**Kick-off memo: rail plasma cutting tractor**

Small fabrication shops cut long edges by hand with a plasma torch, then grind them straight. They need a small motor-driven tractor that carries the torch along a portable rail. We sell tractor, rail and torch together. It is a cheap product, and we plan 3,000 a year. Processes and suppliers are open.

**Cutting**
- Straight cuts of 1,300 mm in one setting, with a rail no longer than 2 m.
- 50 to 750 mm/min, stepless, in both directions, with 20 N of pull to drag the lead.
- Upright cuts anywhere from 250 to 400 mm from the rail's middle, on one side. The tractor must stand without added weights, with 1 kg of lead and accessories on the torch.
- Nozzle down to 5 mm above the plate, and at least 90 mm of lift.
- Weld bevels up to 40 degrees each way.

**Handling**
- One person carries it. Tractor and rail together weigh 22 kg at most.
- The carriage, without what carries the torch, stays within 500 x 260 mm in plan.
- It may be picked up by one end. The grip takes a pull of 420 N along the machine.
- Between cuts the operator pushes it along by hand. When re-engaged, the drive takes hold within 10 mm of travel.
- It must also run on the bare plate without its rail, steered by hand.

**Connections**
- Mains 220 V, 50 Hz; travel motor of 24 W.
- Air-cooled straight torch taking common P80 consumables, 100 A, air at 5 bar. The plasma set is a separate machine with an M16 x 1.5 connection.
- Customers' own torches, with barrels of 30 to 35 mm, must fit too.

**Environment**
- Indoor workshops with iron dust, sparks and hot plate. The torch is started by a high-voltage, high-frequency arc.

**Design reasoning**

**What the cut asks of the carriage**

1. **Tipping and gearing are the hard parts, not power.** Pulling 20 N at 750 mm/min takes 20 x 0.0125 = 0.25 W. But 1 kg at 400 mm from the middle hangs 308 mm outside a rail rib at 92 mm: 9.81 x 0.308 = 3.0 N m of overturning, before the arm's own weight.

2. **A ladder rail with two raised ribs.** The ribs are 8 mm wide and 184 mm apart, and grooved wheels ride on them. Wheels running in channels would climb over the spatter that collects there, and the torch would copy each bump. The wheel grooves are 8.8 mm wide, so 0.8 mm of play absorbs errors in the welded gauge. The price is that the carriage can wander by as much. Off open ends the tractor would drive onto the floor, so each runner has a stop welded to both ends. The stops are 50 mm high and the drive wheels' centres lie at 52 mm, so the wheels can't climb them. Between them, on 1,800 mm runners, the carriage travels 1,434 mm.

**Keeping it on its wheels**

3. **The base is the ballast.** In iron its 4.5 mm walls and floor weigh about 3.2 kg; in aluminium they would weigh 1.2 kg. The extra 2 kg on the centreline adds 2 x 9.81 x 0.092 = 1.8 N m against tipping. The alternative is an aluminium base and a wider track. Using the whole 260 mm moves each rib out by only 15 mm, and on 12.2 kg that gives 1.8 N m. Iron gives as much and leaves the carriage narrower. A block of another 1.3 kg is cast onto the floor on the side away from the torch, where it works at 170 mm from the rib instead of 92.

4. **Casters in front, driven wheels behind.** The casters trail by 11 mm and swivel for work on the bare plate. A brass screw locks each one for the rail. The driven wheels' rims are knurled for the plate.

**From 3,600 rpm to 3 rpm**

5. **Two worm stages and one spur pair.** A 76 mm tread at 750 mm/min turns at 750 / (π x 76) = 3.14 rpm. The train is 30 x 23 x 27/18 = 1,035:1, so the motor runs at 3,250 rpm, inside its 3,600. One 40:1 worm would leave 26:1 for spurs, or two pairs of 5.1:1. An 18-tooth pinion then needs a 92-tooth wheel, 94 mm across even at module 1. That is larger than the 82 mm drive wheels on the same axle.

6. **The wheels slip before the gears suffer.** The motor gives 24 / 377 = 0.064 N m. With each worm about half efficient, that is some 400 N at the treads. At least 85 N rests on the driven wheels, and at a friction of 0.3 they slip at 26 N. Even with all 16.5 kg on them they slip at 49 N. That is 92 N on the spur teeth: 92 / (12 x 1.5 x 0.31) = 16 MPa, far below C45's yield.

7. **Bearings follow speed.** Only the input worm runs fast, so it has ball bearings. Their inner rings are pressed on with about 0.01 mm of interference, so that they don't creep round the shaft, and C3 clearance leaves the balls free. The other shafts turn at 108 rpm or less, in sintered bronze bushes.

8. **The clutch sits on the axle.** The worms lock themselves, so a clutch on their motor side would not free the wheels. A sprung dog enters 30 face teeth on the axle gear. One tooth pitch is 12 degrees, or 8 mm at the tread. Opened, the lever's crank stands 20 degrees past centre, and the spring holds it there.

**Carrying the torch out to the line**

9. **A plain round tube, 28 x 3 x 480 mm, on a 36 mm column.** At 400 mm reach about 26 N hangs 358 mm beyond the holder: 26 x 358³ / (3 x 210,000 x 17,000) = 0.11 mm of sag. The torch hangs 164 mm to one side of the tube, so a key in each sleeve runs in a single keyway and stops the tube rolling.

10. **Friction feed across, rack feed up and down.** A rack along the tube would need some 150 teeth and would catch dust inside the sleeves. Instead each of the two cross-feed knobs turns a rubber-tyred roller squeezed 0.7 mm onto the tube, for 41 mm a turn. It should pull about 140 N against 55 N of drag, which needs testing. The height slide carries the torch's weight, so it gets a positive rack. Two screws across its slit housing set the friction that holds it.

11. **Lean is held on a friction disc.** Torch, lead and slide put about 2.5 N m on this pivot, and 20 N of lead drag, 193 mm above it in the cut, another 3.9. The disc's rim, at 11.5 mm mean radius and a friction of 0.35, needs 1,590 N of squeeze. An M8 lever screw gives that at 1,590 x 0.2 x 8 = 2.5 N m, or 52 N on its 49 mm handle.

12. **Bevel turns below the arm.** At 45 degrees the nozzle swings up to 20 mm above the plate, even with the height slide at its bottom. The holder therefore also slides 32 mm down the column.

**Keeping the arc inside the torch**

13. **A stock head in an insulated sleeve.** The barrel is stainless steel, 1 mm thick. A phenolic collar separates it from the head, and a phenolic liner from the live union. Two screws release the whole sleeve, which slides back along the lead. The air cable's 25 mm² of copper carries 100 A at 4 A/mm², cooled by the air around it.

**Wiring**

14. A chopper board feeds the 110 V DC motor. A centre-off toggle reverses it, a potentiometer sets its speed, and a 1 A fuse protects it. Body, panel and base are earthed. The torch lead stays outside the body.

**How 3,000 a year are made**
- Body, gearbox, column, clutch lever and knobs: die-cast A380. Whether the volume pays for the dies is still to be costed. The body has 3.5 mm walls and draft, and the grip is cast in and hollowed from below.
- Base: sand-cast iron, with 3 degrees of draft.
- Slit sleeves, knuckle and clamp: gravity die-cast A356, then bored.
- Rail runners: roll-formed from 2 mm strip, 10.8 km a year, with six welded ties and four end stops of 30 x 5 mm flat bar.
- Worms, shafts and wheels: turned steel. Worm wheels: hobbed bronze without a throat, run in under load.
- Caster and clutch forks: bent sheet.
- Bought: motor, bearings, bushes, dust rings, switchgear, torch head and consumables, lead fittings, fasteners.

**Order of assembly, and service**
1. Weld and paint the rail.
2. Fit bushes and both worm shafts in the gearbox, then clutch, axle and countershaft. Grease it, close the lid, add motor, dust rings and wheels, and run it in.
3. Fit board, panel and column to the body. Lower the body over the drive, pin the clutch lever, and close the base.
4. Add casters, holder, tube and saddle, then the feed rollers.
5. Add height slide, clamp and torch.
- Grease is topped up through a nipple with the base off. Consumables unscrew from below.

**Check against the brief**
- Cut length and rail: met, 1,434 mm on 1,810 mm with the stops. It must still be agreed how straight the cut has to be, as the grooves allow 0.8 mm of wander.
- Speed: gearing met. Both ends of the range on the chopper are to be tested. Speed is open loop, so it shifts with mains voltage.
- Reversing, 220 V and 24 W: met by toggle, chopper board and a motor rated at 24 W.
- Pull of 20 N: 26 N estimated, to be tested.
- Hand pushing and take-up: the open clutch frees the wheels. Take-up isn't shown: 8 mm for the dog and nearly 2 mm for play in the gears leave almost nothing of the 10 mm for wear. The largest play is to be worked out, and tested.
- Reach: met. An upright torch clears the body from about 160 mm and goes out to 409 mm.
- Standing with 1 kg: met by estimate, with a margin that is to be tested. A 15.5 kg tractor stands at its full 409 mm: 11.6 x 92 for the carriage plus 1.3 x 170 for the block in its base = 1,288 kg mm inside the rib, against 2.7 x 317 for torch, slide and lead plus 0.9 x 106 for the tube = 951 outside it. A tube 110 mm longer would go out to 519 mm and tip it there, with 2.7 x 427 + 1.1 x 161 = 1,330 outside. Swung to the rear, the arm would put 2.7 x 399 + 0.9 x 188 = 1,247 behind the axle, against about 11.6 x 94 + 1.3 x 140 = 1,272 ahead of it, and a torch leaning outward would then tip the tractor. A screw in the holder's collar therefore runs in an upright slot in the column, and keeps the arm square to the rail.
- Nozzle height and lift: met, 4 mm and 105 mm.
- Bevel: met, 45 degrees each way with the arm lowered. Leaning outward by 45 degrees, with the 1 kg at its top, the torch adds 1 x 187 + 0.6 x 70 = 229 kg mm outside the rib. At 409 mm that makes 951 + 229 = 1,180. Without the block in its base the carriage has only 1,067 against it and would tip; with the block it has 1,288. That margin is small, under a tenth on estimated masses, so standing at this lean is unproven: the parts must be weighed, the sum redone and the lean tested.
- Barrels of 30 to 35 mm: met. The hinged jaws are bored to 34 mm and stand 8 mm apart, so they can close or spread.
- Plan size: met, 435 x 230 mm.
- Mass: not certain yet. The estimate, 15.5 + 5.7 = 21.2 kg, is only 0.8 kg under the limit, so all parts are to be weighed.
- Grip: 420 N across 108 mm gives 420 x 108 / 4 = 11.3 N m. Its two walls, 22 mm apart, see about 17 MPa at the finger grooves. The cored roots are thinner, so the 420 N pull is to be tested.
- Bare plate: met. The base clears it by 8 mm.
- Torch, air and M16 x 1.5 connection: met by bought parts. Air tightness and high-voltage insulation are to be tested. The start arc may disturb the speed board: a filter for its leads has to be worked out, and isn't in the model yet.
- Dust and sparks: the gears run in a closed case. Vents, or an open gap round the axle at each wheel, would let iron dust onto the mains board. The body therefore has no vents, and a sponge-rubber ring on each wheel covers the gap. The hand slides have no seals. To be tested, together with the heat inside the body over hot plate and the drag of the rings when the tractor is pushed by hand.
- Cost: not costed.
- Weak spots: there is no limit switch. At the end of the rail the wheels slip against the stops, with the arc still burning, until someone switches off. The operator has to stay beside the machine. This stays open: a switch at each end of the travel must cut motor and arc, and has still to be designed.
- Emergency stop: missed. One latching button must cut motor and arc together, and restart neither when it is released. Still to be worked out are a relay that stays open after the button is released, its contacts for the motor's supply and for the torch's trigger, and room for the button on the panel.

**It still lacks an emergency stop**

The button and its relay are not in the model that follows, and they hold up its release.

design.py (build123d, millimetres) builds the pieces and their assembly, and ends with product, the parts list, where each made piece names the folder of its shop programs. Its other words: bodies: what moves as one, the first standing still; joins: how the copies of a body hold; joints: a tree, each at 0 in the pose drawn; stops: copies that meet at the end of a range; loops: pins that close a linkage; couples: gears, screws, belts and cables; followers: pushed along until they touch; springs: their two ends; order: each copy with the way it comes from, and how far; show: about six seconds of the product at work; along: threaded on before the wire is fixed; yearly: how many are made in a year; spec: the ratings, loads, sizes and flows of such a product; drives: what moves each axis; tools: tool points with their payload; harnesses: wires and cables with their ends, holds and runs, cut to length. Part 1 of 4:

FILE: design.py
"""X runs along the rail toward the drive wheels, Y toward the torch."""
from collections import namedtuple
from functools import cache
from math import acos, atan, cos, degrees, pi, radians, sin, sqrt, tan

from build123d import *


UP, DOWN, FORE, AFT, NEAR, FAR = (0, 0, 1), (0, 0, -1), (-1, 0, 0), (1, 0, 0), (0, -1, 0), (0, 1, 0)
SIDES = (-1, 1)
PITCH = {2: 0.4, 3: 0.5, 4: 0.7, 5: 0.8, 6: 1, 8: 1.25, 10: 0.75, 12: 0.75, 14: 1, 16: 1, 26: 1.5}
LEAD_IN = 0.4
STOCK, POURED = 0.5, 1.1  # left on the machined faces of pressure and of gravity die castings
PRESS = 0.03
RUN = 0.05
DRAFT = 1.5

# A drilled hole: d is the finished size and depth that of the full diameter; tap and ream are depths, seat a counterbore (d, depth).
Drilling = namedtuple("Drilling", "at along d depth tap ream seat sink", defaults=(0, 0, None, 0))
Gear = namedtuple("Gear", "module teeth width shift helix backlash", defaults=(0, 0, 0.12))
Worm = namedtuple("Worm", "module pitch_d start end")


def stepped(start, *steps, chamfer=0.5):
    """Turned outline (diameter, z) from steps of (diameter, length), chamfered at both ends."""
    points, z = [], start
    for d, length in steps:
        points += [(d, z), (d, z + length)]
        z += length
    (first, _), (last, _) = points[0], points[-1]
    return [(first - 2 * chamfer, start), (first, start + abs(chamfer)), *points[1:-1], (last, z - abs(chamfer)), (last - 2 * chamfer, z)]


def bored(start, *steps):
    """The same for a bore, with a lead-in at both ends."""
    return stepped(start, *steps, chamfer=-LEAD_IN)


def flared(outline, tread, size=1.5):
    """A wheel's outline with both edges of its groove chamfered, to lead it onto the rail's rib."""
    first = [d for d, _ in outline].index(tread)
    (rim, low), (_, high) = outline[first - 1], outline[first + 1]
    return [*outline[:first - 1], (rim, low - size), (rim - 2 * size, low), (tread, low), (tread, high), (rim - 2 * size, high), (rim, high + size), *outline[first + 3:]]


def both_sides(half):
    """A plan outline from its far half."""
    return [*half, *[(x, -y, *radius) for x, y, *radius in reversed(half)]]


def oblong(x0, x1, half_width, radius):
    return both_sides([(x0, half_width, radius), (x1, half_width, radius)])


def polar(radius, angle, z=0):
    return (radius * cos(radians(angle)), radius * sin(radians(angle)), z)


def spot(place, x, y, z):
    """A point given in a placed frame."""
    return tuple((place * Pos(x, y, z)).position)


def aim(place, way=UP):
    """A direction given in a placed frame."""
    return tuple(Vector(spot(place, *way)) - place.position)


# Rail: two runners rolled from strip, each a crowned rib on a round-edged foot, and flat ties welded across
RAIL_LENGTH, RAIL_MIDDLE, GAUGE = 1800, 152, 184
FOOT_W, FOOT_T, RIB_W, RIB_H = 30, 6, 8, 8
STRIP_T, STRIP_BEND, SOLE_GAP = 2, 1, 3  # the strip's edges are hemmed under the foot as its sole
TIE_L, TIE_W, TIE_T, TIE_EDGE, TIE_PITCH, TIES = 170, 40, 4, 1, 350, 6
RAIL_TOP = FOOT_T + RIB_H
BUFFER_T, BUFFER_H = 5, 50  # a stop on both ends of each runner, nearly as high as the drive wheels' centres
TRAVEL = (-550.4, 883.9)  # until a caster or the drive wheels meet the stops

# Wheels and axle
WHEEL_D, TREAD_D, WHEEL_W, GROOVE_W = 82, 76, 18, RIB_W + 0.8  # the grooves' play takes up the welded gauge
AXLE_X, AXLE_Z, AXLE_D, AXLE_END_D = 127, RAIL_TOP + TREAD_D / 2, 15, 12
WHEEL_DISH_D, WHEEL_DISH = 66, 4
WHEEL_HUB = WHEEL_W - WHEEL_DISH
WHEEL_IN = (GAUGE - WHEEL_W) / 2
WHEEL_OUTSIDE = flared(stepped(0, (WHEEL_D, (WHEEL_W - GROOVE_W) / 2), (TREAD_D, GROOVE_W), (WHEEL_D, (WHEEL_W - GROOVE_W) / 2), chamfer=1), TREAD_D)
WHEEL_INSIDE = [*bored(0, (AXLE_END_D, WHEEL_HUB)), (WHEEL_DISH_D - 6, WHEEL_HUB), (WHEEL_DISH_D, WHEEL_W)]
WHEEL_KEY = (4, 10, 2.5)  # DIN 6885 A: width, length, depth in the shaft
DUST_RING = (AXLE_D, 36, 3.1)  # as squeezed between wheel and wheel housing, over the gap round the axle

# Body: body, base and gearbox share the carriage's datum, on the plate under the middle of the rail
WALL, RIM, LEDGE, DECK, PAD, COLUMN_SEAT = 3.5, 62, 97, 133, 136, 138
HALF_W, NOSE, FRONT, REAR, TAIL = 110, -180, -148, 176, 209
SKIRT_PLAN = both_sides([(FRONT, 70, 4), (NOSE, 75, 13), (NOSE, HALF_W, 14), (168, HALF_W, 40), (TAIL, 98, 6)])
SHOULDER = [(22, LEDGE, 20), (116, 132, 130), (TAIL + 2, 121)]
TAIL_UNDER = [(TAIL + 2, 108), (REAR + 1.3, 101), (REAR - 0.8, RIM)]  # the die shuts along this step, which leans 3 degrees
TAIL_GRIP = both_sides([(REAR + 1.5, 102, 2), (TAIL - 5, 94.5, 3)])
HOOD_FOOT, HOOD_TOP = (90, -147, 175, 107), (150, -131, 164, 92)  # z, front, rear, half width
PAD_PLAN = oblong(73, 162, 84, 5)
PANEL_SLOPE, PANEL_L, PANEL_W, PANEL_T = 6.5, 104, 182, 1.5
PANEL_SEAT = Location((-81, 0, 138.5), (0, -PANEL_SLOPE, 0))
PANEL_SCREWS = [(x * 47, y * 85) for x in SIDES for y in SIDES]
WINDOW = oblong(-43, 43, 79, 8)
HANDLE_FRONT = -227
HANDLE_PLAN = both_sides([(-201, 54, 5), (-139, 88), (-128, 88), (-128, 102), (HANDLE_FRONT - 1, 58, 9)])
HANDLE_UNDER = [(HANDLE_FRONT - 3, 115), (-193, 113), (NOSE + 1, 96), (-126, 88)]
HANDLE_OVER = [(-126, 107), (-178, 116, 30), (-200, 128, 10), (HANDLE_FRONT - 3, 128)]
HANDLE_HOLLOW = both_sides([(-205, 56.5, 5), (-174, 72, 1), (-179, 76, 1), (HANDLE_FRONT + 3.5, 55.5, 5)])
HANDLE_ROOT = [(-165.5, 76, 2), (-168, 81, 2), (-154, 87.7, 2), (-151.6, 82.9, 2)]
LUG_CHEEK = [(-160, 71.3), (NOSE - 0.5, 74.5, 13), (NOSE - 0.5, 86), (NOSE + 4, 86), (-160, 77)]  # drafted the other way under the handle
UNDER_HANDLE, SHUT_OFF = oblong(HANDLE_FRONT - 60, -160.5, 85.5, 0), 4  # the die's core stands here; the cheeks end along its leaning sides
FINGER_PITCH, FINGERS = 25, 4
ARCH_R, GUARD_T, GUARD_FROM, GUARD_Y = 44, 4.5, 80, 113
WELL_X, WELL_Y = 78, 78  # middle of the wheel housing's walls
SHIELD_X, SHIELD_Z, SHIELD_Y, SHIELD_D = (-35, 62), 76, 115, 20
BAR_X, BAR_Z, BAR_D = 165, 95, 9
SOCKET_X, SOCKET_Y, SOCKET_D, SOCKET_TOP = 174, 80, 23, 137
COLUMN_X, COLUMN_D, COLUMN_H, FLANGE_D, FLANGE_T, FLANGE_SEAT, FLANGE_PCD, PILOT_D = 117, 36, 118, 64, 9, 3.5, 51, 34
FLANGE_SCREWS = [polar(FLANGE_PCD / 2, angle)[:2] for angle in range(0, 360, 90)]
CLUTCH_X, CLUTCH_Y, CLUTCH_SHAFT_D, SECTOR_TOP = 40, 28, 10, 137
SECTOR = [(CLUTCH_X - 30, CLUTCH_Y - 9, 4), (CLUTCH_X + 20, CLUTCH_Y - 32, 4), (CLUTCH_X + 20, CLUTCH_Y + 32, 4), (CLUTCH_X - 30, CLUTCH_Y + 9, 4)]
MOUNTS = [(x, side * 57) for x in (85, 150) for side in SIDES]
MOUNT_BORE, MOUNT_SEAT = 9.5, 123
BASE_SCREWS = [(x, side * y) for x, y in ((-140, 55), (169, 42)) for side in SIDES]
EARTH, LOCK_WASHER = (-8, -68, 116), (4.3, 8, 0.5)  # DIN 6798 washers bite through the paint
PLATE_X, PLATE_Y, PLATE_L, PLATE_W, PLATE_T = 40, -45, 58, 84, 0.6
PLATE_RIVETS = [(x * 25, y * 38) for x in SIDES for y in SIDES]
BOARD_X, BOARD_Z, BOARD_L, BOARD_W, BOARD_T, POST_PITCH, POST_H, POST_HOLE = -76, 87, 100, 48, 1.6, 48, 15, 4.3
BOARD_WALL = Location((BOARD_X, -HALF_W + (BOARD_Z - RIM) * tan(radians(DRAFT)), BOARD_Z), (-90 - DRAFT, 0, 0))

# Casters
CASTER_X, CASTER_D, CASTER_TREAD, CASTER_W, TRAIL = -164, 45, 40, 15, 11
CASTER_Z = RAIL_TOP + CASTER_TREAD / 2
STEM_D, STEM_L, STEM_NECK, STEM_COLLAR, RIVET_D, LOCK_Z = 12, 26, 9, 1.5, 8, 79
FORK_T, FORK_GAP, FORK_CROWN, FORK_EYE, FORK_BEND = 2, 17, 26, 9, 2
FORK_DROP = RIM - STEM_COLLAR - CASTER_Z
SLEEVE_D, CASTER_BOLT = 10, 6.2
RIVET_HEAD = (11, 1.2)
STEM_STEPS = [(18, STEM_COLLAR), (STEM_D - RUN, LOCK_Z - RIM - 3.2), (STEM_NECK, 6.4), (STEM_D - RUN, STEM_L - (LOCK_Z - RIM) - 3.2)]
RIVET_TAIL = FORK_T + RIVET_HEAD[1] * (RIVET_HEAD[0] / RIVET_D) ** 2
STEM_BLANK = stepped(-RIVET_TAIL, (RIVET_D - RUN, RIVET_TAIL), *STEM_STEPS)
CASTER_OUTSIDE = flared(stepped(-FORK_GAP / 2 + 0.2, (18, 0.8), (CASTER_D, (CASTER_W - GROOVE_W) / 2), (CASTER_TREAD, GROOVE_W),
                                (CASTER_D, (CASTER_W - GROOVE_W) / 2), (18, 0.8), chamfer=0.3), CASTER_TREAD, 1)
CASTER_INSIDE = bored(-FORK_GAP / 2 + 0.2, (SLEEVE_D, FORK_GAP - 0.4))
SLEEVE_OUTSIDE = stepped(-FORK_GAP / 2, (SLEEVE_D - RUN, FORK_GAP), chamfer=0.3)
LOCK_THREAD, LOCK_SHANK = 14, 16
LOCK_OUTSIDE = stepped(0, (6, LOCK_THREAD), (4.6, LOCK_SHANK - LOCK_THREAD), (15, 6), chamfer=0.7)

# Base: of grey iron, which keeps the centre of mass inside the rib at the full sideways reach of 409 with 1 kg more on the torch; the block on its
# floor, on the side away from the torch, does so while the torch leans outward
BASE_WALL, BASE_FLOOR, BASE_FRONT, BASE_REAR, BASE_HALF, BASE_DRAFT = 4.5, 19, -106, 163, 108, 3
BASE_FLANGE = RIM - BASE_WALL
BALLAST, BALLAST_TOP = [(-115, -120), (78, -120), (78, -54), (-115, -54)], 45  # runs into the walls
LIP_X, LIP_HALF, LIP_TOP = (-98, 70), HALF_W - WALL - 0.3, RIM + 2  # two lips pilot the base in the body

# Gear train, 30 x 23 x 1.5 = 1035 to 1
LEAD_ANGLE = degrees(atan(1 / 12))
FIRST_WHEEL, SECOND_WHEEL = Gear(1, 30, 8, 0, LEAD_ANGLE, 0.2), Gear(1.5, 23, 12, 0, LEAD_ANGLE, 0.25)  # helical, without a throat
SPUR_PINION, AXLE_GEAR = Gear(1.5, 18, 14), Gear(1.5, 27, 12)
SPUR_CENTRES = SPUR_PINION.module * (SPUR_PINION.teeth + AXLE_GEAR.teeth) / 2
COUNTER_X, COUNTER_Z = AXLE_X - 0.6 * SPUR_CENTRES, AXLE_Z + 0.8 * SPUR_CENTRES
INPUT_WORM, UPRIGHT_WORM = Worm(1, 12, -11, 11), Worm(1.5, 18, -12, 12)
WORM_X = COUNTER_X - (UPRIGHT_WORM.pitch_d + SECOND_WHEEL.module * SECOND_WHEEL.teeth) / 2
WORM_Y = -(INPUT_WORM.pitch_d + FIRST_WHEEL.module * FIRST_WHEEL.teeth) / 2
MOTOR_X, MOTOR_Z, MOTOR_D, MOTOR_L, MOTOR_FLANGE = 8, 58, 63, 102, 5
MOTOR_SCREWS = [(y * 36, z * 18) for y in SIDES for z in SIDES]
FRONT_BEARING, REAR_BEARING = (10, 26, 8, 16), (6, 19, 6, 96)  # 6000 and 626: bore, outside, width, x
SEAT_PLAY, WORM_FLOAT, RACE_EDGE = 0.01, 0.3, 0.3  # inner rings pressed on m6 journals, in bearings with C3 clearance; the outer rings slide in H7 seats, between the rear seat's floor and the motor's spigot
TANG_W, TANG_L = 3, 6
INPUT_START = MOTOR_X + 1 - WORM_X
INPUT_OUTSIDE = stepped(INPUT_START, (9.8, 7), (10.012, 8), (13, 4), (9, INPUT_WORM.start - INPUT_START - 19), (14, 22),
                        (9, REAR_BEARING[3] - WORM_X - INPUT_WORM.end), (6.011, 6))

# Gearbox: packed with 400 g of NLGI 0 worm-gear grease, which covers both meshes, and run in both ways under load until the worms have
# bedded into their wheels; it is topped up through a nipple, with the base off
CASE_FRONT, CASE_REAR, CASE_HALF, CASE_FLOOR, CASE_TOP, CASE_DRAFT = 20, 156, 50, 25, 104, 1
GASKET_T, LID_T = 0.5, 3.5
LID_Z = CASE_TOP + GASKET_T
LID_TOP = LID_Z + LID_T
LID_SCREWS = [(x, side * y) for x, y in ((32, 55), (161, 26)) for side in SIDES]
LID_DOWELS = [(46, -54), (71, 54)]
CASE_EARS = [*[(at, 12.5) for at in MOUNTS], *[(at, 10) for at in LID_SCREWS + LID_DOWELS]]
CHEEK, BUSH_END, STEP_TOP = 57, 44, 42
AXLE_BUSH, COUNTER_BUSH, WORM_BUSH = (15, 21, 16, 27, 3), (10, 16, 16, 22, 3), (8, 12, 8, 16, 2)  # ISO 2795: bore, outside, length, flange
END_PLAY, SHIM_T = 0.1, 0.5  # set with a feeler: on the countershaft by sliding its hubs, on the axle by choosing its shims
WORM_END_PLAY = 0.4
NIPPLE_X, NIPPLE_Z = 70, 54
COUNTER_D, HUB_D, HUB_L, FLAT_DEPTH, FLAT_L = 10, 22, 10, 1, 10
WORM_HUB_L = BUSH_END - END_PLAY + WORM_Y - SECOND_WHEEL.width / 2
COUNTER_OUTSIDE = stepped(-CHEEK - 2, (COUNTER_D - 0.04, 2 * (CHEEK + 2)))
CLIP_T, CLIP_GROOVE = 1.3, 12  # DIN 6799
GEAR_Y, SHIM_Y = 30, CHEEK + AXLE_BUSH[4] + END_PLAY
PINION_Y = BUSH_END - END_PLAY - SPUR_PINION.width
HUB_SCREWS = (WORM_Y - (SECOND_WHEEL.width + HUB_L) / 2, PINION_Y - HUB_L / 2)
WHEEL_SEAT_D, WHEEL_SEAT_Z = 10, STEP_TOP + WORM_BUSH[4]
FIRST_HUB = MOTOR_Z - FIRST_WHEEL.width / 2 - WHEEL_SEAT_Z
WHEEL_SEAT_L = FIRST_HUB + FIRST_WHEEL.width
WORM_KEY = (3, 12, 1.8)  # DIN 6885 A
UPRIGHT_OUTSIDE = stepped(WHEEL_SEAT_Z - 7.5 - COUNTER_Z, (8 - RUN, 7.5), (WHEEL_SEAT_D - 0.03, WHEEL_SEAT_L),
                          (13.5, COUNTER_Z + UPRIGHT_WORM.start - WHEEL_SEAT_Z - WHEEL_SEAT_L), (21, 24),
                          (13.5, LID_Z - WORM_BUSH[4] - WORM_END_PLAY - COUNTER_Z - UPRIGHT_WORM.end), (8 - RUN, 7.5))

# Clutch: thirty square face teeth catch within 8 mm of travel. Open, the crank stands 20 degrees past centre, and the spring holds it on its stop
DOG_TEETH, DOG_GAP, DOG_TOOTH, DOG_BITE, DOG_D, DOG_RECESS, GEAR_HUB = 30, 2, 2, 1.8, 36, 30, 3
DOG_NECK, DOG_HEAD, DOG_GROOVE, DOG_FLANGE, DOG_SLEEVE = 24, 2, 7.5, 3.5, 16
DOG_PIN, DOG_PIN_SLOT = 5, 5.1
DOG_FACE = GEAR_Y - GEAR_HUB  # the gear's teeth bear here
GEAR_RECESS, GEAR_FLOAT = DOG_TOOTH + 0.1 - GEAR_HUB, 0.2  # the free gear runs between two clips, one in its recess, so that it can't follow the dog
GEAR_BACK, GEAR_CLIP = GEAR_Y + AXLE_GEAR.width, GEAR_Y + GEAR_RECESS - GEAR_FLOAT - CLIP_T
DOG_OUTSIDE = stepped(-DOG_SLEEVE - DOG_FLANGE - DOG_GROOVE - DOG_HEAD, (DOG_NECK, DOG_SLEEVE), (DOG_D, DOG_FLANGE), (DOG_NECK, DOG_GROOVE),
                      (DOG_D, DOG_HEAD + DOG_BITE), chamfer=0.2)
DOG_BACK = DOG_FACE + DOG_OUTSIDE[0][1]
DOG_PIN_Y, DOG_STROKE = DOG_BACK + 5.5, 4.5
SHIFT_T, SHIFT_SPAN, SHIFT_BEND, SHIFT_TOP = 3, 60, 3, 98
SHIFT_Y = DOG_FACE - DOG_HEAD - DOG_GROOVE  # near face of the fork's long leg
ROD_X, ROD_Z, ROD_D = 60, 80, 8
CRANK_R, CRANK_D, CRANK_T, CRANK_PIN, CRANK_ANGLE, CLUTCH_SWING = 9, 26, 5.5, 4, -150, 80
SPRING_D, SPRING_WIRE, SPRING_COILS, SPRING_FREE, SPRING_L, SEAT_T = 20, 1.6, 5, 39, 26, 1
SPRING_Y = DOG_BACK - SPRING_L
AXLE_CLIPS = (-SHIM_Y - SHIM_T - CLIP_T, SPRING_Y - SEAT_T - CLIP_T, GEAR_BACK, SHIM_Y + SHIM_T, GEAR_CLIP)  # near faces
AXLE_GROOVES = [(y - RUN / 2, y + CLIP_T + RUN / 2) for y in AXLE_CLIPS]
AXLE_HALF = WHEEL_IN + WHEEL_HUB - 0.3
AXLE_END = (AXLE_END_D - 0.03, AXLE_HALF - WHEEL_IN)
AXLE_OUTSIDE = stepped(-AXLE_HALF, AXLE_END, (AXLE_D - RUN, 2 * WHEEL_IN), AXLE_END)
LEVER_ANGLE, LEVER_Z, LEVER_H, LEVER_REACH, LEVER_TAIL, LEVER_PIN = 140, SECTOR_TOP + 0.3, 32, 58, 15, 10
CRANK_Z = LID_Z - 0.2 - CRANK_T
CLUTCH_OUTSIDE = stepped(0, (CRANK_D, CRANK_T), (CLUTCH_SHAFT_D - RUN, LEVER_Z + 19 - CRANK_Z - CRANK_T))

# Cross slide. The tube is smooth: each knob turns a roller whose hard rubber tyre is squeezed onto it with about 170 N, and pulls 140 N.
# Bores and guide keys carry a bonded PTFE film, and drag 55 N at full reach; the tube and the faces of the column, lean and bevel clamps stay dry.
TUBE_X, TUBE_Z, TUBE_D, TUBE_WALL, TUBE_NEAR, TUBE_L = 162, 206, 28, 3, -100, 480
FILM = 0.015
COLUMN_OFFSET = COLUMN_X - TUBE_X
RAKE = 45
RAKED = Rot(0, RAKE, 0)
TYRE_D, TYRE_W, TYRE_SQUEEZE, THRUST_D, THRUST_T, ROLLER_W = 14.4, 9.5, 0.7, 11.5, 2, 12
TYRE_TOP = ROLLER_W / 2 - THRUST_T
FEED_SEAT = RAKED * Pos(TYRE_SQUEEZE - (TUBE_D + TYRE_D) / 2, 0, 0)
SLEEVE_OD, HOLDER_HALF, SADDLE_HALF, SLIT = 41, 42, 29, 2
# Holder and saddle each run from their end of the tube until they meet
SADDLE_Y, HOLDER_END, SADDLE_END = 265, TUBE_NEAR + HOLDER_HALF, TUBE_NEAR + TUBE_L - SADDLE_HALF
CROSS_RANGE = (HOLDER_HALF + SADDLE_HALF - SADDLE_END, -HOLDER_END)
SADDLE_RANGE = (HOLDER_HALF + SADDLE_HALF - SADDLE_Y, SADDLE_END - SADDLE_Y)
GUIDE_D, KEYWAY_W, KEYWAY_DEPTH, KEYWAY_EDGE, GUIDE_BOSS = 4, 4.1, 1.9, 0.3, 24  # one keyway along the underside stops the tube rolling
GUIDE_W, GUIDE_H, GUIDE_L, GUIDE_EDGE, GUIDE_PLAY = 4, 3, 20, 0.2, 0.1  # a feather key in each sleeve slides in it
NOTCH_W, NOTCH_DEPTH = GUIDE_D + 0.2, 1.3  # the guide screw's dog stands in the key's notch, and takes it along
GUIDE_BACK = TUBE_D / 2 - KEYWAY_DEPTH + GUIDE_PLAY + GUIDE_H
GUIDE_WAY, GUIDE_HALF = GUIDE_BACK + GUIDE_PLAY, (GUIDE_L - GUIDE_W) / 2
KEYWAY = [(0, y, KEYWAY_DEPTH - TUBE_D / 2) for y in (HOLDER_END - GUIDE_HALF, SADDLE_END + GUIDE_HALF)]
EAR_REACH, EAR_SCREW, EAR_OVER, EAR_UNDER = 37, 29, 8, 8
HOLDER_WINGS, HOLDER_SCREWS, SADDLE_SCREWS = (-28, 28), (-11, 11), (-18, 0, 18)
BOSS_D, BOSS_TOP, GLAND_THREAD, GLAND_COLLAR, SPINDLE_D = 21, 27, 16, 5, 8
GLAND_OUTSIDE = stepped(ROLLER_W / 2, (13, 10), (GLAND_THREAD, 9), (14.6, 2), (18, GLAND_COLLAR))
GLAND_INSIDE = bored(ROLLER_W / 2, (SPINDLE_D, 21 + GLAND_COLLAR))
GLAND_FLATS, GLAND_SEAT, WAVE_GAP, WAVE_WASHER = 16, 1, 0.85, (8.4, 16, 0.5)  # DIN 137 form A
KNOB_Z, KNOB_BORE, KNOB_PIN = BOSS_TOP + GLAND_COLLAR + WAVE_GAP, 18, 9
KNOB, SMALL_KNOB = (54, 39, 12), (40, 42, 10)  # diameter, height, rim
FEED_OUTSIDE = stepped(-ROLLER_W / 2, (SPINDLE_D, ROLLER_W - THRUST_T), (THRUST_D, THRUST_T), (SPINDLE_D - RUN, KNOB_Z + 16 - ROLLER_W / 2))
COLLAR_D, COLLAR_HALF, PINCH_X, PINCH_D, PINCH_HALF = 48, 27, 27, 18, 13
KEEPER_ANGLE, KEEPER_Z, KEEPER_HEAD = -125, 104, 8
# Eased, the collar slides on the column from the flange up to the keeper screw; a guide screw in the column's slot stops it turning
COLLAR_END = COLLAR_HALF + 0.15
COLLAR_RANGE = (COLUMN_SEAT + FLANGE_T + COLLAR_END - TUBE_Z, COLUMN_SEAT + KEEPER_Z - KEEPER_HEAD / 2 - COLLAR_END - TUBE_Z)
COLLAR_BOSS, COLUMN_WAY = 26, [(0, 16, TUBE_Z - COLUMN_SEAT + end + spare) for end, spare in zip(COLLAR_RANGE, SIDES)]

# Clamp levers: the handle is hinged in the screw's head, so that it flips over for the next half turn, or stands in line to spin the screw
LEVER_HEAD_D, LEVER_HEAD, LEVER_SHANK, LEVER_WASHER = 13, 19, 25.5, (8.4, 16, 1.6)
HANDLE_AT, HANDLE_D, HANDLE_END_D, BALL_D, HANDLE_L = 14.5, 8, 10, 14, 49
BLADE_T, BLADE_L, HANDLE_PIN = 5, 8.5, 3
HANDLE_SLOT, HANDLE_FLOOR = BLADE_T + 0.2, HANDLE_AT - 4.7
LEVER_SCREW_OUTSIDE = stepped(-LEVER_SHANK, (8, 15), (6.2, 3), (8, LEVER_SHANK - 18), (LEVER_HEAD_D, LEVER_HEAD), chamfer=1)

# Height slide
LEAN_X, LUG_D, LUG_T, LEAN = 128, 29, 12, (-74, 30)
SLIDE_PINION = Gear(1, 12, 12, 0.3)
RACK_PITCH = pi * SLIDE_PINION.module
PINION_R = SLIDE_PINION.module * (SLIDE_PINION.teeth / 2 + SLIDE_PINION.shift)  # from its axis to the rack's pitch line
FRICTION_DISC, LUG_RELIEF = (8.4, 28, 1), (18, 0.5)  # between the lugs, which squeeze its rim
UPRIGHT_X, UPRIGHT_D, UPRIGHT_WALL, UPRIGHT_FOOT, UPRIGHT_L = 94, 22, 4, 180, 186
HOUSING_D, HOUSING_LOW, HOUSING_HIGH, HEIGHT_DROP = 30, -25, 35, 105  # heights from the lean pivot
RACK_W, RACK_T, RACK_SEAT, RACK_FROM, RACK_L = 8, 6, 10.2, 4, 180
RACK_LINE = RACK_SEAT + RACK_T - SLIDE_PINION.module
RACK_GAPS, RACK_SCREWS = range(1, 57), (3 * RACK_PITCH, 55 * RACK_PITCH)
LIFT_X, LIFT_Z, LIFT_HALF = -RACK_LINE - PINION_R, 6, 13
HOUSING_EARS, HOUSING_EAR_X, HOUSING_EAR_HALF = (-17, 28), -22, 9
GIB_X, GIB_FACE, GIB_L = -12.8, 8.5, 5  # two screws on the rack's flank take the twist out of the upright
LIFT_KNOB_Z = LIFT_HALF + WAVE_GAP
LIFT_OUTSIDE = stepped(-LIFT_HALF + 1, (SPINDLE_D - RUN, LIFT_HALF - 7), (2 * PINION_R + 2, SLIDE_PINION.width), (SPINDLE_D - RUN, LIFT_KNOB_Z + 10))
LIFT_BUSH_D, LIFT_BUSH_L = 15, 6
LIFT_BUSH_OUTSIDE, LIFT_BUSH_INSIDE = stepped(0, (LIFT_BUSH_D + PRESS, LIFT_BUSH_L)), bored(0, (SPINDLE_D, LIFT_BUSH_L))
STOP_HEAD = 5.6
STOP_Z = TUBE_Z + HOUSING_HIGH + HEIGHT_DROP + STOP_HEAD / 2 - UPRIGHT_FOOT

# Knuckle and torch clamp
BEVEL_Z, KNUCKLE_D, KNUCKLE_FRONT, KNUCKLE_REAR, SPIGOT_D = 162, 31, -12, 17, 18
KNUCKLE_NECK, PLUG_D, PLUG_L, PLUG_PIN = UPRIGHT_FOOT - BEVEL_Z, 16.5, 9, 4.5
BEVEL_SCREW_X, SPIGOT_NECK = 3, 15  # a set screw in the spigot's neck keeps the arm in while the clamp is eased
NIP_X, NIP_Y, NIP_SEAT = 8.5, 29, 8  # a wing screw draws the slit knuckle shut on the spigot
BEVEL, BEVEL_PIN, BEVEL_PIN_R, BEVEL_PIN_SEAT = 45, 3, 12.2, 8  # two pins in arcs end the bevel
TORCH_X = -2
ARM_L = UPRIGHT_X + KNUCKLE_FRONT - TORCH_X
ARM_D, RING_D, RING_L, SPIGOT_L = 27, 33, 16, 26
JAW_GAP, JAW_BACK, JAW_HALF, JAW_H = 4, 26, 22, 16  # closes on barrels of 30 to 35
PRONG_X, PRONG_T, PRONG_REACH, PRONG_H, PRONG_SLOT, PRONG_PIN = 13, 13, 38, 14, 7, 30
LINK_T, LINK_W, HINGE_PIN = 6, 12, 5

# Torch; heights from the nozzle's tip. Its head is the stock P80 spare, with the conductors moulded in; collar, barrel and cap are made as one
# sleeve, which slides back along the lead when two screws are eased, and bares the union.
NOZZLE_Z, HEAD_D, BARREL_D, BARREL_WALL, BARREL_FROM, BARREL_TO = 109, 34, 32, 1, 101, 304
BARREL_BORE = BARREL_D - 2 * BARREL_WALL
SHANK_D, SHANK_FROM, SHANK_TO, NECK_D, UNION_Z = 25, 68, 100, 11, 145
# The poles are 1 mm apart at the electrode's tip, 2 along its shank, and 35 in the open air behind the head
CUP_THREAD, NOZZLE_THREAD, ELECTRODE_THREAD, UNION_THREAD = 26, 16, 8, 10
ELECTRODE_D, CHAMBER_D, CERAMIC_D, SEAT_D, CORE_D, STEM_TUBE_D = 9, 13, 16.5, 20, 10.5, 7
CERAMIC_FROM, CORE_FROM, CORE_TO, SEAT_TO = 24, 32, 46, 50
PILOT_PIN, PILOT_AT, PILOT_TO = 2, polar(9.2, 60)[:2], 110
NUT_FROM, FERRULE_D, FERRULE_TO, UNION_SLEEVE = UNION_Z + 7, 15, UNION_Z + 41, (14.5, 17.4, 56)
LINER_D, LINER_WALL, LINER_FROM, LINER_TO = BARREL_BORE - 0.2, 1.5, BARREL_FROM + 15, 250
TORCH_COLLAR_OUTSIDE = stepped(SHANK_FROM, (HEAD_D, BARREL_FROM - SHANK_FROM), (BARREL_BORE - 0.1, LINER_FROM - BARREL_FROM))
TORCH_COLLAR_INSIDE = bored(SHANK_FROM, (SHANK_D + 0.1, LINER_FROM - SHANK_FROM))
GUARD_D, GUARD_WIRE, GUARD_R, GUARD_BEND, GUARD_COILS, GUARD_HEADING = 30, 2.4, 85, 65, 13, -40
CAP_H, CAP_SOCKET = 14, 6
GROMMET_D, GROMMET_BORE, LEAD_CLAMP = 23, 18, (22.4, 25, 7)  # a ring crimps the grommet onto the lead, and bears under the cap
CAP_OUTSIDE = stepped(-8, (BARREL_BORE - 0.1, 8), (33, CAP_H))
CAP_INSIDE = bored(-8, (GROMMET_D, 8 + CAP_H - CAP_SOCKET), (GUARD_D + 0.1, CAP_SOCKET))
TORCH_TIES, SWITCH_FROM, SWITCH_TO, SWITCH_T, SWITCH_W = (171, 205), 166, 216, 11, 13
SWITCH_CORD, SWITCH_LEVER = (4, 0, 223), 152
COLLAR_SCREWS, COLLAR_SCREW_Z, DIMPLE = (-136, -100), 85, 1.2
HOSE_D, SHEATH_BORE, BOOT_BORE, BOOT_SEAT, BOOT_L, CUFF_GAP = 10.5, 26, 18, 66, 160, 15
UNION_OUTSIDE = [(21, 0), (21, 20), (BOOT_BORE, 20), (BOOT_BORE, BOOT_SEAT)]

# Holes
BODY_TOP_HOLES = [
    *[Drilling((COLUMN_X + x, y, COLUMN_SEAT), DOWN, 5, 17, tap=16) for x, y in FLANGE_SCREWS],
    *[Drilling((x, y, PAD), DOWN, 5.5, PAD - LID_TOP + 1, seat=(MOUNT_BORE, PAD - MOUNT_SEAT)) for x, y in MOUNTS],
    Drilling((CLUTCH_X, CLUTCH_Y, SECTOR_TOP), DOWN, CLUTCH_SHAFT_D + 0.5, 9),
    *[Drilling((PLATE_X + x, PLATE_Y + y, DECK), DOWN, 2, 5) for x, y in PLATE_RIVETS]]
BODY_UNDER_HOLES = [
    *[Drilling((CASTER_X, side * GAUGE / 2, RIM), UP, STEM_D, STEM_L + 2, ream=STEM_L + 1) for side in SIDES],
    *[Drilling((x, y, RIM), UP, 4, 14, tap=11) for x, y in BASE_SCREWS]]
BODY_JIG_HOLES = [
    *[Drilling((NOSE, side * GAUGE / 2, LOCK_Z), AFT, 6, 15, tap=13) for side in SIDES],
    *[Drilling((x, side * SHIELD_Y, SHIELD_Z), (0, -side, 0), 6, 13, tap=11.5) for x in SHIELD_X for side in SIDES],
    *[Drilling((BAR_X, side * (HALF_W + 1), BAR_Z), (0, -side, 0), BAR_D, 8) for side in SIDES],
    *[Drilling(spot(BOARD_WALL, side * POST_PITCH / 2, 0, 0), aim(BOARD_WALL), 4.5, 5) for side in SIDES],
    *[Drilling(spot(PANEL_SEAT, x, y, 0), aim(PANEL_SEAT, DOWN), 3, 10, tap=9) for x, y in PANEL_SCREWS],
    Drilling(EARTH, UP, 4, 12, tap=9)]
BASE_HOLES = [Drilling((x, y, RIM), DOWN, 4.5, BASE_WALL + 1) for x, y in BASE_SCREWS]
CASE_TOP_HOLES = [
    *[Drilling((x, y, CASE_TOP), DOWN, 5, 16, tap=13) for x, y in MOUNTS],
    *[Drilling((x, y, CASE_TOP), DOWN, 4, 13, tap=10) for x, y in LID_SCREWS],
    *[Drilling((x, y, CASE_TOP), DOWN, 4, 8, ream=6.5) for x, y in LID_DOWELS],
    Drilling((WORM_X, WORM_Y, STEP_TOP), DOWN, WORM_BUSH[1], 8, ream=7)]
CASE_FRONT_HOLES = [Drilling((MOTOR_X, y, MOTOR_Z + z), AFT, 5, 12, tap=10.5) for y, z in MOTOR_SCREWS]
ROD_HOLES = [Drilling((ROD_X, side * CASE_HALF, ROD_Z), (0, -side, 0), ROD_D, 7, ream=6) for side in SIDES]
NIPPLE_HOLE = Drilling((NIPPLE_X, 1.5 - CASE_HALF, NIPPLE_Z), FAR, 6, 10, tap=8.5)
LID_HOLES = [
    *[Drilling((x, y, LID_Z), UP, 5.5, 5) for x, y in MOUNTS],
    *[Drilling((x, y, LID_Z), UP, 4.5, 5) for x, y in LID_SCREWS],
    *[Drilling((x, y, LID_Z), UP, 4.03, 6, ream=5) for x, y in LID_DOWELS],
    Drilling((WORM_X, WORM_Y, LID_Z), UP, WORM_BUSH[1], 8, ream=7),
    Drilling((CLUTCH_X, CLUTCH_Y, LID_Z), UP, CLUTCH_SHAFT_D, 22, ream=21)]
COLUMN_HOLES = [Drilling((x, y, 0), UP, 5.5, FLANGE_SEAT + 1) for x, y in FLANGE_SCREWS]
KEEPER_HOLE = Drilling(polar(COLUMN_D / 2, KEEPER_ANGLE, KEEPER_Z), polar(-1, KEEPER_ANGLE), 4, 9, tap=7)
FEED_HOLE = Drilling(spot(FEED_SEAT, 0, 0, BOSS_TOP), aim(RAKED, DOWN), GLAND_THREAD, BOSS_TOP + 6.5, tap=13)
GUIDE_HOLE = Drilling((0, 0, -GUIDE_BOSS), UP, 6, 17, tap=15)
COLLAR_GUIDE_HOLE = Drilling((COLUMN_OFFSET, COLLAR_BOSS, 0), NEAR, 6, 12, tap=10)
PINCH_HOLE = Drilling((COLUMN_OFFSET - PINCH_X, -PINCH_HALF, 0), FAR, 8, 32, tap=29, seat=(8.5, PINCH_HALF))
LUG_HOLE = Drilling((LEAN_X - TUBE_X, -LUG_T, 0), FAR, 8.1, LUG_T + 1)
HOUSING_HOLES = [
    Drilling((LEAN_X - UPRIGHT_X, 0, 0), FAR, 8, LUG_T + 5, tap=LUG_T + 3),
    *[Drilling((HOUSING_EAR_X, -HOUSING_EAR_HALF, z), FAR, 5, 22, tap=20, seat=(5.5, HOUSING_EAR_HALF)) for z in HOUSING_EARS],
    Drilling((LIFT_X, SLIDE_PINION.width / 2, LIFT_Z), FAR, SPINDLE_D, 9, ream=8)]
GIB_HOLES = [Drilling((GIB_X, GIB_FACE, z), NEAR, 4, 7.5, tap=6.2) for z in HOUSING_EARS]
BEVEL_HOLE = Drilling((BEVEL_SCREW_X, 0, -KNUCKLE_D / 2), UP, 5, 10.5, tap=9)
NIP_HOLE = Drilling((NIP_X, NIP_Y, NIP_SEAT), DOWN, 5, 21, tap=19, seat=(5.5, NIP_SEAT))
UPRIGHT_HOLES = [
    *[Drilling((-RACK_SEAT, 0, RACK_FROM + z), AFT, 3, 6, tap=4.5) for z in RACK_SCREWS],
    Drilling((UPRIGHT_D / 2, 0, STOP_Z), FORE, 3, 7, tap=5.5)]
RACK_HOLES = [Drilling((-RACK_T, 0, z), AFT, 3.4, RACK_T + 1, seat=(6, 3.2)) for z in RACK_SCREWS]
CRANK_HOLE = Drilling((*polar(CRANK_R, CRANK_ANGLE - LEVER_ANGLE)[:2], 0), UP, CRANK_PIN, CRANK_T + 1.5, ream=CRANK_T + 0.5)
AXLE_HOLES = [Drilling((0, 0, side * AXLE_HALF), (0, 0, -side), 5, 14, tap=12) for side in SIDES]
COLLAR_HOLES = [Drilling(polar(HEAD_D / 2, angle, COLLAR_SCREW_Z), polar(-1, angle), 3, 7, tap=6) for angle in COLLAR_SCREWS]
TRIGGER_HOLE = Drilling((BARREL_D / 2, 0, 264), FORE, 8, 4)
SWIRL_HOLES = [Drilling(spot(Rot(0, 0, angle), CORE_D / 2, 2.7, 41), polar(-1, angle), 1.6, 4) for angle in range(0, 360, 90)]
COOLING_HOLES = [Drilling(polar(SEAT_D / 2, angle, 26), polar(-1, angle), 1, 4) for angle in range(45, 360, 90)]  # air between nozzle and cup


def cross_hole(z, d, across):
    """A pin's hole along X through a round part that stands on Z."""
    return Drilling((across / 2, 0, z), FORE, d, across + 1)


def ear_holes(places):
    return [Drilling(spot(RAKED, EAR_SCREW, y, EAR_OVER - 1), aim(RAKED, DOWN), 5, 19, tap=17, seat=(5.5, EAR_OVER - 1)) for y in places]


def prong_holes(x, sides):
    return [Drilling((x, side * PRONG_PIN, PRONG_H), DOWN, HINGE_PIN, 2 * PRONG_H + 1) for side in sides]


# Features. Each works on the part that is being built.
def outline(corners, plane=Plane.XY):
    """A sketch through corners (u, v) or (u, v, radius)."""
    points = [corner[:2] for corner in corners]
    clockwise = sum(a[0] * b[1] - a[1] * b[0] for a, b in zip(points, points[1:] + points[:1])) < 0
    with BuildSketch(plane) as sketch:
        Polygon(*points[::-1 if clockwise else 1], align=None)
        for u, v, *radius in corners:
            if any(radius):
                fillet(sketch.vertices().sort_by_distance((u, v, 0))[0], radius[0])
    return sketch.sketch


def level(z):
    return Plane.XY.offset(z)


def across(corners, half_width=150, mode=Mode.ADD):
    """A side view (x, z), extruded to both sides."""
    extrude(outline(corners, Plane.XZ), half_width, both=True, mode=mode)


def drafted(corners, plane, height, taper=DRAFT, mode=Mode.ADD):
    """An outline extruded with draft; a negative height goes below the plane."""
    with BuildPart() as prism:
        extrude(outline(corners), abs(height))
        draft(prism.faces().filter_by(Plane.XY, reverse=True), Plane.XY, taper)
        if height < 0:
            mirror(about=Plane.XY, mode=Mode.REPLACE)
    add(prism.part.moved(plane.location), mode=mode)


def parted(corners, half, plane=Plane.XZ):
    """An outline on a die's parting plane, drafted away from it both ways."""
    for side in SIDES:
        drafted(corners, plane, side * half)


def turned(outside, inside=None, at=(0, 0, 0), along=UP, mode=Mode.ADD):
    """A revolve of outlines (diameter, z[, radius]); without inside it is solid."""
    inside = inside or [(0, z) for d, z, *_ in (outside[0], outside[-1]) if d]
    frame = Plane(at, z_dir=along)
    corners = [(d / 2, *rest) for d, *rest in [*outside, *reversed(inside)]]
    return revolve(outline(corners, Plane(at, x_dir=frame.x_dir, z_dir=-frame.y_dir)), Axis(at, along), mode=mode)


def boss(at, along, d, length, draft=DRAFT, edge=0, mode=Mode.ADD):
    """A round boss, or a cored hole, that narrows along its way."""
    tip = (d - 2 * length * tan(radians(draft)), length)
    turned([(d, 0), (*tip, edge) if edge else tip], None, at, along, mode)


def cored(at, along, d, depth, draft=2):
    boss(at, along, d, depth, draft, mode=Mode.SUBTRACT)


def bore(at, along, d, depth, lead_in=LEAD_IN):
    mouth = [(d + 2 * lead_in, 0), (d, lead_in)] if lead_in else [(d, 0)]
    turned([*mouth, (d, depth)], None, at, along, Mode.SUBTRACT)


def spot_face(at, out, d, height=3):
    bore(at, out, d, height, 0)


def block(x, y, z, mode=Mode.ADD):
    """A box between the limits x, y and z."""
    with Locations((min(x), min(y), min(z))):
        Box(abs(x[1] - x[0]), abs(y[1] - y[0]), abs(z[1] - z[0]), align=Align.MIN, mode=mode)


def span(size):
    return (-size / 2, size / 2)


def drill_size(hole):
    return hole.d - PITCH[hole.d] if hole.tap else round(hole.d - (0.25 if hole.d > 13 else 0.2), 2 if hole.d > 13 else 1) if hole.ream else hole.d


def drilled(*holes, flat=False):
    cuts = []
    for hole in holes:
        core, sized = drill_size(hole), hole.tap or hole.ream
        sink = hole.sink or (hole.d + 2 * LEAD_IN if sized else 0)
        if hole.seat:
            profile = [(hole.seat[0], 0), hole.seat, (hole.d, hole.seat[1])]
        else:
            profile = [(sink, 0), (hole.d, (sink - hole.d) / 2)] if sink else [(hole.d, 0)]
        if sized:
            profile += [(hole.d, sized), (core, sized)]
        profile += [(core, hole.depth), (0, hole.depth + (0 if flat else 0.3 * core))]
        cuts.append(turned(profile, None, hole.at, hole.along, Mode.PRIVATE))
    add(cuts, mode=Mode.SUBTRACT)


def slot(start, end, width, out, depth):
    """A milled slot with round ends about start and end, from its floor outward."""
    start, end = Vector(start), Vector(end)
    with BuildSketch(Plane((start + end) / 2, x_dir=end - start, z_dir=out)) as sketch:
        SlotCenterToCenter((end - start).length, width)
    extrude(sketch.sketch, depth, mode=Mode.SUBTRACT)


def arc_slot(plane, radius, start, sweep, width, depth):
    """A milled arc with round ends, in which a stop pin runs."""
    with BuildSketch(plane) as sketch:
        with BuildLine(mode=Mode.PRIVATE):
            way = CenterArc((0, 0), radius, start, sweep)
        SlotArc(way, width)
    extrude(sketch.sketch, depth, mode=Mode.SUBTRACT)


def keyseat_line(key, shaft_d, z):
    width, length, depth = key
    return [(shaft_d / 2 - depth, 0, z + side * (length - width) / 2) for side in SIDES]


def keyway_top(key, shaft_d):
    return shaft_d / 2 + key[0] - key[2] + 0.3


def pitch_radius(gear):
    return gear.module * gear.teeth / 2 / cos(radians(gear.helix))


def tip_diameter(gear):
    return round(2 * (pitch_radius(gear) + gear.module * (1 + gear.shift)), 1)


def hobbed(gear, start):
    """Involute teeth of 20 degrees, cut into the blank from z = start; one tooth points along +X."""
    radius, pressure = pitch_radius(gear), radians(20)
    base, root, over = radius * cos(pressure), radius - gear.module * (1.25 - gear.shift), tip_diameter(gear) / 2 + 0.1
    half_tooth = (gear.module * (pi / 2 + 2 * gear.shift * tan(pressure)) - gear.backlash) / (2 * radius) + tan(pressure) - pressure
    radii = [max(base, root) + (over - max(base, root)) * step / 4 for step in range(5)]
    flank = [(r, degrees(half_tooth - tan(acos(base / r)) + acos(base / r))) for r in radii]
    twist = degrees(gear.width * tan(radians(gear.helix)) / radius)
    with BuildSketch(level(start)) as teeth:
        with BuildLine():
            for tooth in range(gear.teeth):
                here, following = (360 * (tooth + step) / gear.teeth for step in (0, 1))
                for side in SIDES:
                    Spline(*[polar(r, here + side * angle) for r, angle in flank])
                    if root < base:
                        Line(polar(root, here + side * flank[0][1]), polar(base, here + side * flank[0][1]))
                Line(*[polar(over, here + side * flank[-1][1]) for side in SIDES])
                Line(polar(root, here + flank[0][1]), polar(root, following - flank[0][1]))
        make_face()
    with BuildPart() as gaps:
        turned([(2 * over + 2, start), (2 * over + 2, start + gear.width)])
        if twist:
            add(Solid.extrude_linear_with_rotation(teeth.sketch.face(), (0, 0, start), (0, 0, gear.width), twist), mode=Mode.SUBTRACT)
        else:
            extrude(teeth.sketch, gear.width, mode=Mode.SUBTRACT)
    add(gaps.part, mode=Mode.SUBTRACT)


def rack_gap(module, pitch_line, middle):
    """One gap of a 20 degree rack or worm: (height, place along it)."""
    half = lambda height: pi * module / 4 + height * tan(radians(20))
    low, high = -1.25 * module, 1.2 * module
    return [(pitch_line + height, middle + side * half(height)) for height, side in ((low, -1), (high, -1), (high, 1), (low, 1))]


def racked(plane, pitch_line, gaps):
    """Rack teeth that point along the plane's x and follow its y."""
    cut = extrude(outline(rack_gap(SLIDE_PINION.module, pitch_line, 0), plane.offset(-10)), 20, mode=Mode.PRIVATE)
    with Locations(*[plane.y_dir * gap * RACK_PITCH for gap in gaps]):
        add(cut, clean=False, mode=Mode.SUBTRACT)


def wormed(worm):
    """A right-hand, single-start groove that passes +X at z = 0."""
    lead = pi * worm.module
    with BuildPart() as groove:
        with BuildLine() as path:
            Helix(lead, lead, worm.pitch_d / 2)
        sweep(outline(rack_gap(worm.module, worm.pitch_d / 2, 0), Plane.XZ), path.line, is_frenet=True)
    for turn in range(round(worm.start / lead) - 1, round(worm.end / lead) + 1):
        add(groove.part.moved(Pos(0, 0, turn * lead)), mode=Mode.SUBTRACT)


def hexagon(flats, z0, z1, mode=Mode.ADD):
    extrude(outline([polar(flats / 2 / cos(radians(30)), angle)[:2] for angle in range(0, 360, 60)], level(z0)), z1 - z0, mode=mode)


def tube(outside, inside, z0, z1):
    turned([(outside, z0), (outside, z1)], [(inside, z0), (inside, z1)] if inside else None)


# Rail
def make_rail_runner():
    rib, foot, outer = RIB_W / 2, FOOT_W / 2 - FOOT_T / 2, STRIP_BEND + STRIP_T
    half = [(0, RAIL_TOP), (rib, RAIL_TOP, outer), (rib, FOOT_T, STRIP_BEND), (foot, FOOT_T), (foot, FOOT_T - STRIP_T),
            (rib - STRIP_T, FOOT_T - STRIP_T, outer), (rib - STRIP_T, RAIL_TOP - STRIP_T, STRIP_BEND), (0, RAIL_TOP - STRIP_T)]
    crown = outline(half)
    with BuildPart() as runner:
        with BuildSketch(Plane.YZ):
            with Locations((foot, FOOT_T / 2)):
                Circle(outer)
                Circle(STRIP_BEND, mode=Mode.SUBTRACT)
                Rectangle(FOOT_T, FOOT_T, align=(Align.MAX, Align.CENTER), mode=Mode.SUBTRACT)
            with Locations((SOLE_GAP / 2, 0)):
                Rectangle(foot - SOLE_GAP / 2, STRIP_T, align=Align.MIN)
            add(crown)
            mirror(about=Plane.YZ)
        extrude(amount=RAIL_LENGTH / 2, both=True)
    return runner.part


def make_rail_tie():
    with BuildPart() as tie:
        with BuildSketch(Plane.YZ):
            RectangleRounded(TIE_W, TIE_T, TIE_EDGE)
        extrude(amount=TIE_L / 2, both=True)
    return tie.part


def make_rail_stop():
    with BuildPart() as stop:
        block(span(BUFFER_T), span(FOOT_W), (0, BUFFER_H))
    return stop.part


# Body
def hood(inset):
    """The sloping upper body with the panel's seat, or the room inside it."""
    with BuildPart() as part:
        loft([outline(oblong(front + inset, rear - inset, half - inset, 8 - inset), level(z)) for z, front, rear, half in (HOOD_FOOT, HOOD_TOP)], ruled=True)
        low, high = (spot(PANEL_SEAT, x, 0, -inset)[::2] for x in (-80, PANEL_L / 2 + 3 - inset))
        across([(low[0], RIM), low, high, (high[0] + 5, DECK - inset), (TAIL, DECK - inset), (TAIL, RIM)], mode=Mode.INTERSECT)
        if not inset:
            roof = [face for face in part.faces() if face.normal_at().Z > 0.9]
            fillet([edge for face in roof for edge in face.edges()], 2)
    return part.part


def body_room(inset):
    with BuildPart() as room:
        drafted(oblong(FRONT + inset, REAR - inset, HALF_W - inset, 12 - inset), level(RIM), 80)
        across([(NOSE, RIM), (NOSE, LEDGE - inset), *[(x, z - inset, *radius) for x, z, *radius in SHOULDER], (TAIL + 2, RIM)], mode=Mode.INTERSECT)
        add(hood(inset))
    return room.part


def finger_grooves():
    with BuildPart() as grooves:
        for finger in range(FINGERS):
            boss((HANDLE_FRONT - 60, (finger - (FINGERS - 1) / 2) * FINGER_PITCH, 124), (1, 0, -0.28), 22, 88, draft=0)
    return grooves.part


def carrying_handle():
    with BuildPart() as handle:
        drafted(HANDLE_PLAN, level(86), 45)
        across([*HANDLE_UNDER, *HANDLE_OVER], mode=Mode.INTERSECT)
        tops = [face for face in handle.faces() if face.normal_at().Z > 0.5]
        edges = [edge for face in tops for edge in face.edges()]
        fillet([edge for edge in edges if edges.count(edge) == 1 and edge.center().X < -140], 3)
        add(finger_grooves(), mode=Mode.SUBTRACT)
    return handle.part


def mudguard(side):
    """The lip over a drive wheel, which runs forward as a straight rib."""
    outer, crown = ARCH_R + GUARD_T, AXLE_Z + ARCH_R + GUARD_T
    with BuildSketch(Plane.XZ.offset(-side * (HALF_W - 3))) as lip:
        with BuildLine():
            rim = CenterArc((AXLE_X, AXLE_Z), outer, 15, 75)
            under = CenterArc((AXLE_X, AXLE_Z), ARCH_R - 1, 15, 75)
            Polyline(rim @ 1, (GUARD_FROM, crown), (GUARD_FROM, crown - 3), under @ 1)
            Line(rim @ 0, under @ 0)
        make_face()
    extrude(lip.sketch, -side * (GUARD_Y - HALF_W + 3), taper=4)

def core_pins():
    """What hollows the handle, the tail, the caster lugs and the bosses from below."""
    with BuildPart() as lug:
        drafted([(NOSE + 3, 78, 8), (NOSE + 3, HALF_W - 3, 10), (FRONT + 1, HALF_W - 3, 2), (FRONT - 1, 74.5, 2)], level(RIM), STEM_L + 4, 1)
        boss((CASTER_X, GAUGE / 2, RIM + 32), DOWN, 18.5, 32, draft=1, mode=Mode.SUBTRACT)
        for x0, x1, half in ((NOSE, CASTER_X, 4.7), (CASTER_X, FRONT + 3, 2)):
            drafted([(x, GAUGE / 2 + y) for x, y, _ in oblong(x0, x1, half, 0)], level(RIM + 32), -32, 0.6, mode=Mode.SUBTRACT)
        boss((CASTER_X, GAUGE / 2, RIM), UP, STEM_D - 1, STEM_L + 3, draft=2)
    with BuildPart() as grips:
        drafted(HANDLE_HOLLOW, level(90), 40, 1)
        drafted(TAIL_GRIP, level(100), 25, 2)
        for side in SIDES:
            drafted([(x, side * y, radius) for x, y, radius in HANDLE_ROOT], level(RIM), 55, 1)
        across([(HANDLE_FRONT - 3, RIM), *[(x, z - 4, *radius) for x, z, *radius in [*reversed(HANDLE_OVER), SHOULDER[1][:2], SHOULDER[2]]], (TAIL + 2, RIM)], mode=Mode.INTERSECT)
    with BuildPart() as pins:
        add(lug.part)
        mirror(about=Plane.XZ)
        add(grips.part)
        for x, y in MOUNTS:
            boss((x, y, LID_TOP - STOCK), UP, 5, 13, draft=2)
        boss(EARTH, UP, 3, 10, draft=2)
    return pins.part


def lug_cheeks():
    with BuildPart() as cheeks:
        for side in SIDES:
            drafted([(x, side * y, *radius) for x, y, *radius in LUG_CHEEK], level(LEDGE), RIM - LEDGE, 0.6)
        drafted(UNDER_HANDLE, level(RIM), DECK - RIM, SHUT_OFF, Mode.INTERSECT)
    return cheeks.part


@cache
def body_casting():
    with BuildPart() as skirt:
        drafted(SKIRT_PLAN, level(RIM), 80)
        across([(NOSE - 2, RIM), (NOSE - 2, LEDGE), *SHOULDER, *TAIL_UNDER], mode=Mode.INTERSECT)
        edges = [edge for face in skirt.faces() if face.normal_at().Z > 0.5 for edge in face.edges()]
        fillet([edge for edge in edges if edges.count(edge) == 1], 2)
    with BuildPart() as room:  # all inside it
        add(body_room(WALL))
        for side in SIDES:
            x, y, half = WELL_X, WELL_Y, 2.8
            wheel_housing = [(x - half, HALF_W), (x - half, y - half, 9), (TAIL, y - half), (TAIL, y + half), (x + half, y + half, 3), (x + half, HALF_W)]
            drafted([(u, side * v, *radius) for u, v, *radius in wheel_housing], level(DECK), RIM - DECK, 1, mode=Mode.SUBTRACT)
        for x, y in MOUNTS:
            boss((x, y, DECK), DOWN, 15, DECK - LID_TOP + STOCK, mode=Mode.SUBTRACT)
        for x, y in FLANGE_SCREWS:
            boss((COLUMN_X + x, y, DECK), DOWN, 12, 9, mode=Mode.SUBTRACT)
        for x, y in BASE_SCREWS:
            to_wall = (x - 15, x + 4.5) if x < 0 else (x - 4.5, x + 15)
            drafted([(u, y + v, radius) for u, v, radius in oblong(*to_wall, 4.5, 4)], level(DECK), RIM - DECK, 0.55, mode=Mode.SUBTRACT)
        boss((*EARTH[:2], DECK), DOWN, 9.5, DECK - EARTH[2], mode=Mode.SUBTRACT)
        for x, y in PANEL_SCREWS:
            boss(spot(PANEL_SEAT, x * 1.03, y * 1.02, 0), DOWN, 14, 7, mode=Mode.SUBTRACT)
    with BuildPart() as body:
        add(skirt.part)
        add(hood(0))
        add(carrying_handle())
        add(lug_cheeks())
        drafted(PAD_PLAN, level(DECK - 1), PAD - DECK + 1, 30)
        drafted(SECTOR, level(DECK - 1), SECTOR_TOP - DECK + 1, 10)
        boss((COLUMN_X, 0, DECK), UP, FLANGE_D + 8, COLUMN_SEAT + STOCK - DECK, draft=20)
        for side in SIDES:
            mudguard(side)
            boss((SOCKET_X, side * SOCKET_Y, 122), UP, SOCKET_D + 1, SOCKET_TOP - 122, edge=1)
            boss((BAR_X, side * (HALF_W - 3), BAR_Z), (0, side, 0), BAR_D + 9, 3.5, draft=15)
            for x in SHIELD_X:
                top, half = SHIELD_Z + 14, SHIELD_D / 2
                lug = [(x - half, RIM - 2), (x + half, RIM - 2), (x + half, top, half - 0.5), (x - half, top, half - 0.5)]
                drafted(lug, Plane.XZ.offset(-side * (HALF_W - 2)), -side * (SHIELD_Y - HALF_W + 2), 10)
        block((NOSE, TAIL), span(300), (0, RIM), Mode.SUBTRACT)
        add(room.part, mode=Mode.SUBTRACT)
        extrude(outline(WINDOW, Plane(PANEL_SEAT).offset(1)), -WALL - 2, mode=Mode.SUBTRACT, dir=UP)
        boss((COLUMN_X, 0, COLUMN_SEAT + STOCK), DOWN, PILOT_D - 1, 3, draft=3, mode=Mode.SUBTRACT)
        for side in SIDES:
            bore((AXLE_X, side * (HALF_W - 8), AXLE_Z), (0, side, 0), 2 * ARCH_R, 15, 0)
            boss((SOCKET_X, side * SOCKET_Y, SOCKET_TOP), DOWN, SOCKET_D - 7, 9, draft=4, mode=Mode.SUBTRACT)
        add(core_pins(), mode=Mode.SUBTRACT)
        for x, y in MOUNTS:
            cored((x, y, PAD), DOWN, 8.7, PAD - MOUNT_SEAT - STOCK)
        for x, y in FLANGE_SCREWS:
            cored((COLUMN_X + x, y, COLUMN_SEAT + STOCK), DOWN, 3.9, 12)
    return body.part


def make_body():
    with BuildPart() as body:
        add(body_casting())
        spot_face((COLUMN_X, 0, COLUMN_SEAT), UP, FLANGE_D + 10)
        bore((COLUMN_X, 0, COLUMN_SEAT), DOWN, PILOT_D, 3)
        for x, y in MOUNTS:
            spot_face((x, y, LID_TOP), DOWN, 18)
            bore((x, y, PAD), DOWN, MOUNT_BORE, PAD - MOUNT_SEAT)
        drilled(*BODY_TOP_HOLES, *BODY_UNDER_HOLES, *BODY_JIG_HOLES)
    return body.part


def base_plan(front, rear, inset):
    half, well_x, well_y = BASE_HALF - inset, WELL_X + 1.5 - inset, WELL_Y + 1.5 - inset
    return both_sides([(front, half, 10 - inset), (well_x, half, 10 - inset), (well_x, well_y, 4 + inset), (rear, well_y, 10 - inset)])


def base_room(inset):
    with BuildPart() as room:
        drafted(base_plan(BASE_FRONT + inset, BASE_REAR - inset, inset), level(LIP_TOP), BASE_FLOOR + inset - LIP_TOP, BASE_DRAFT)
        fillet(room.edges().group_by(Axis.Z)[0], 3)
    return room.part
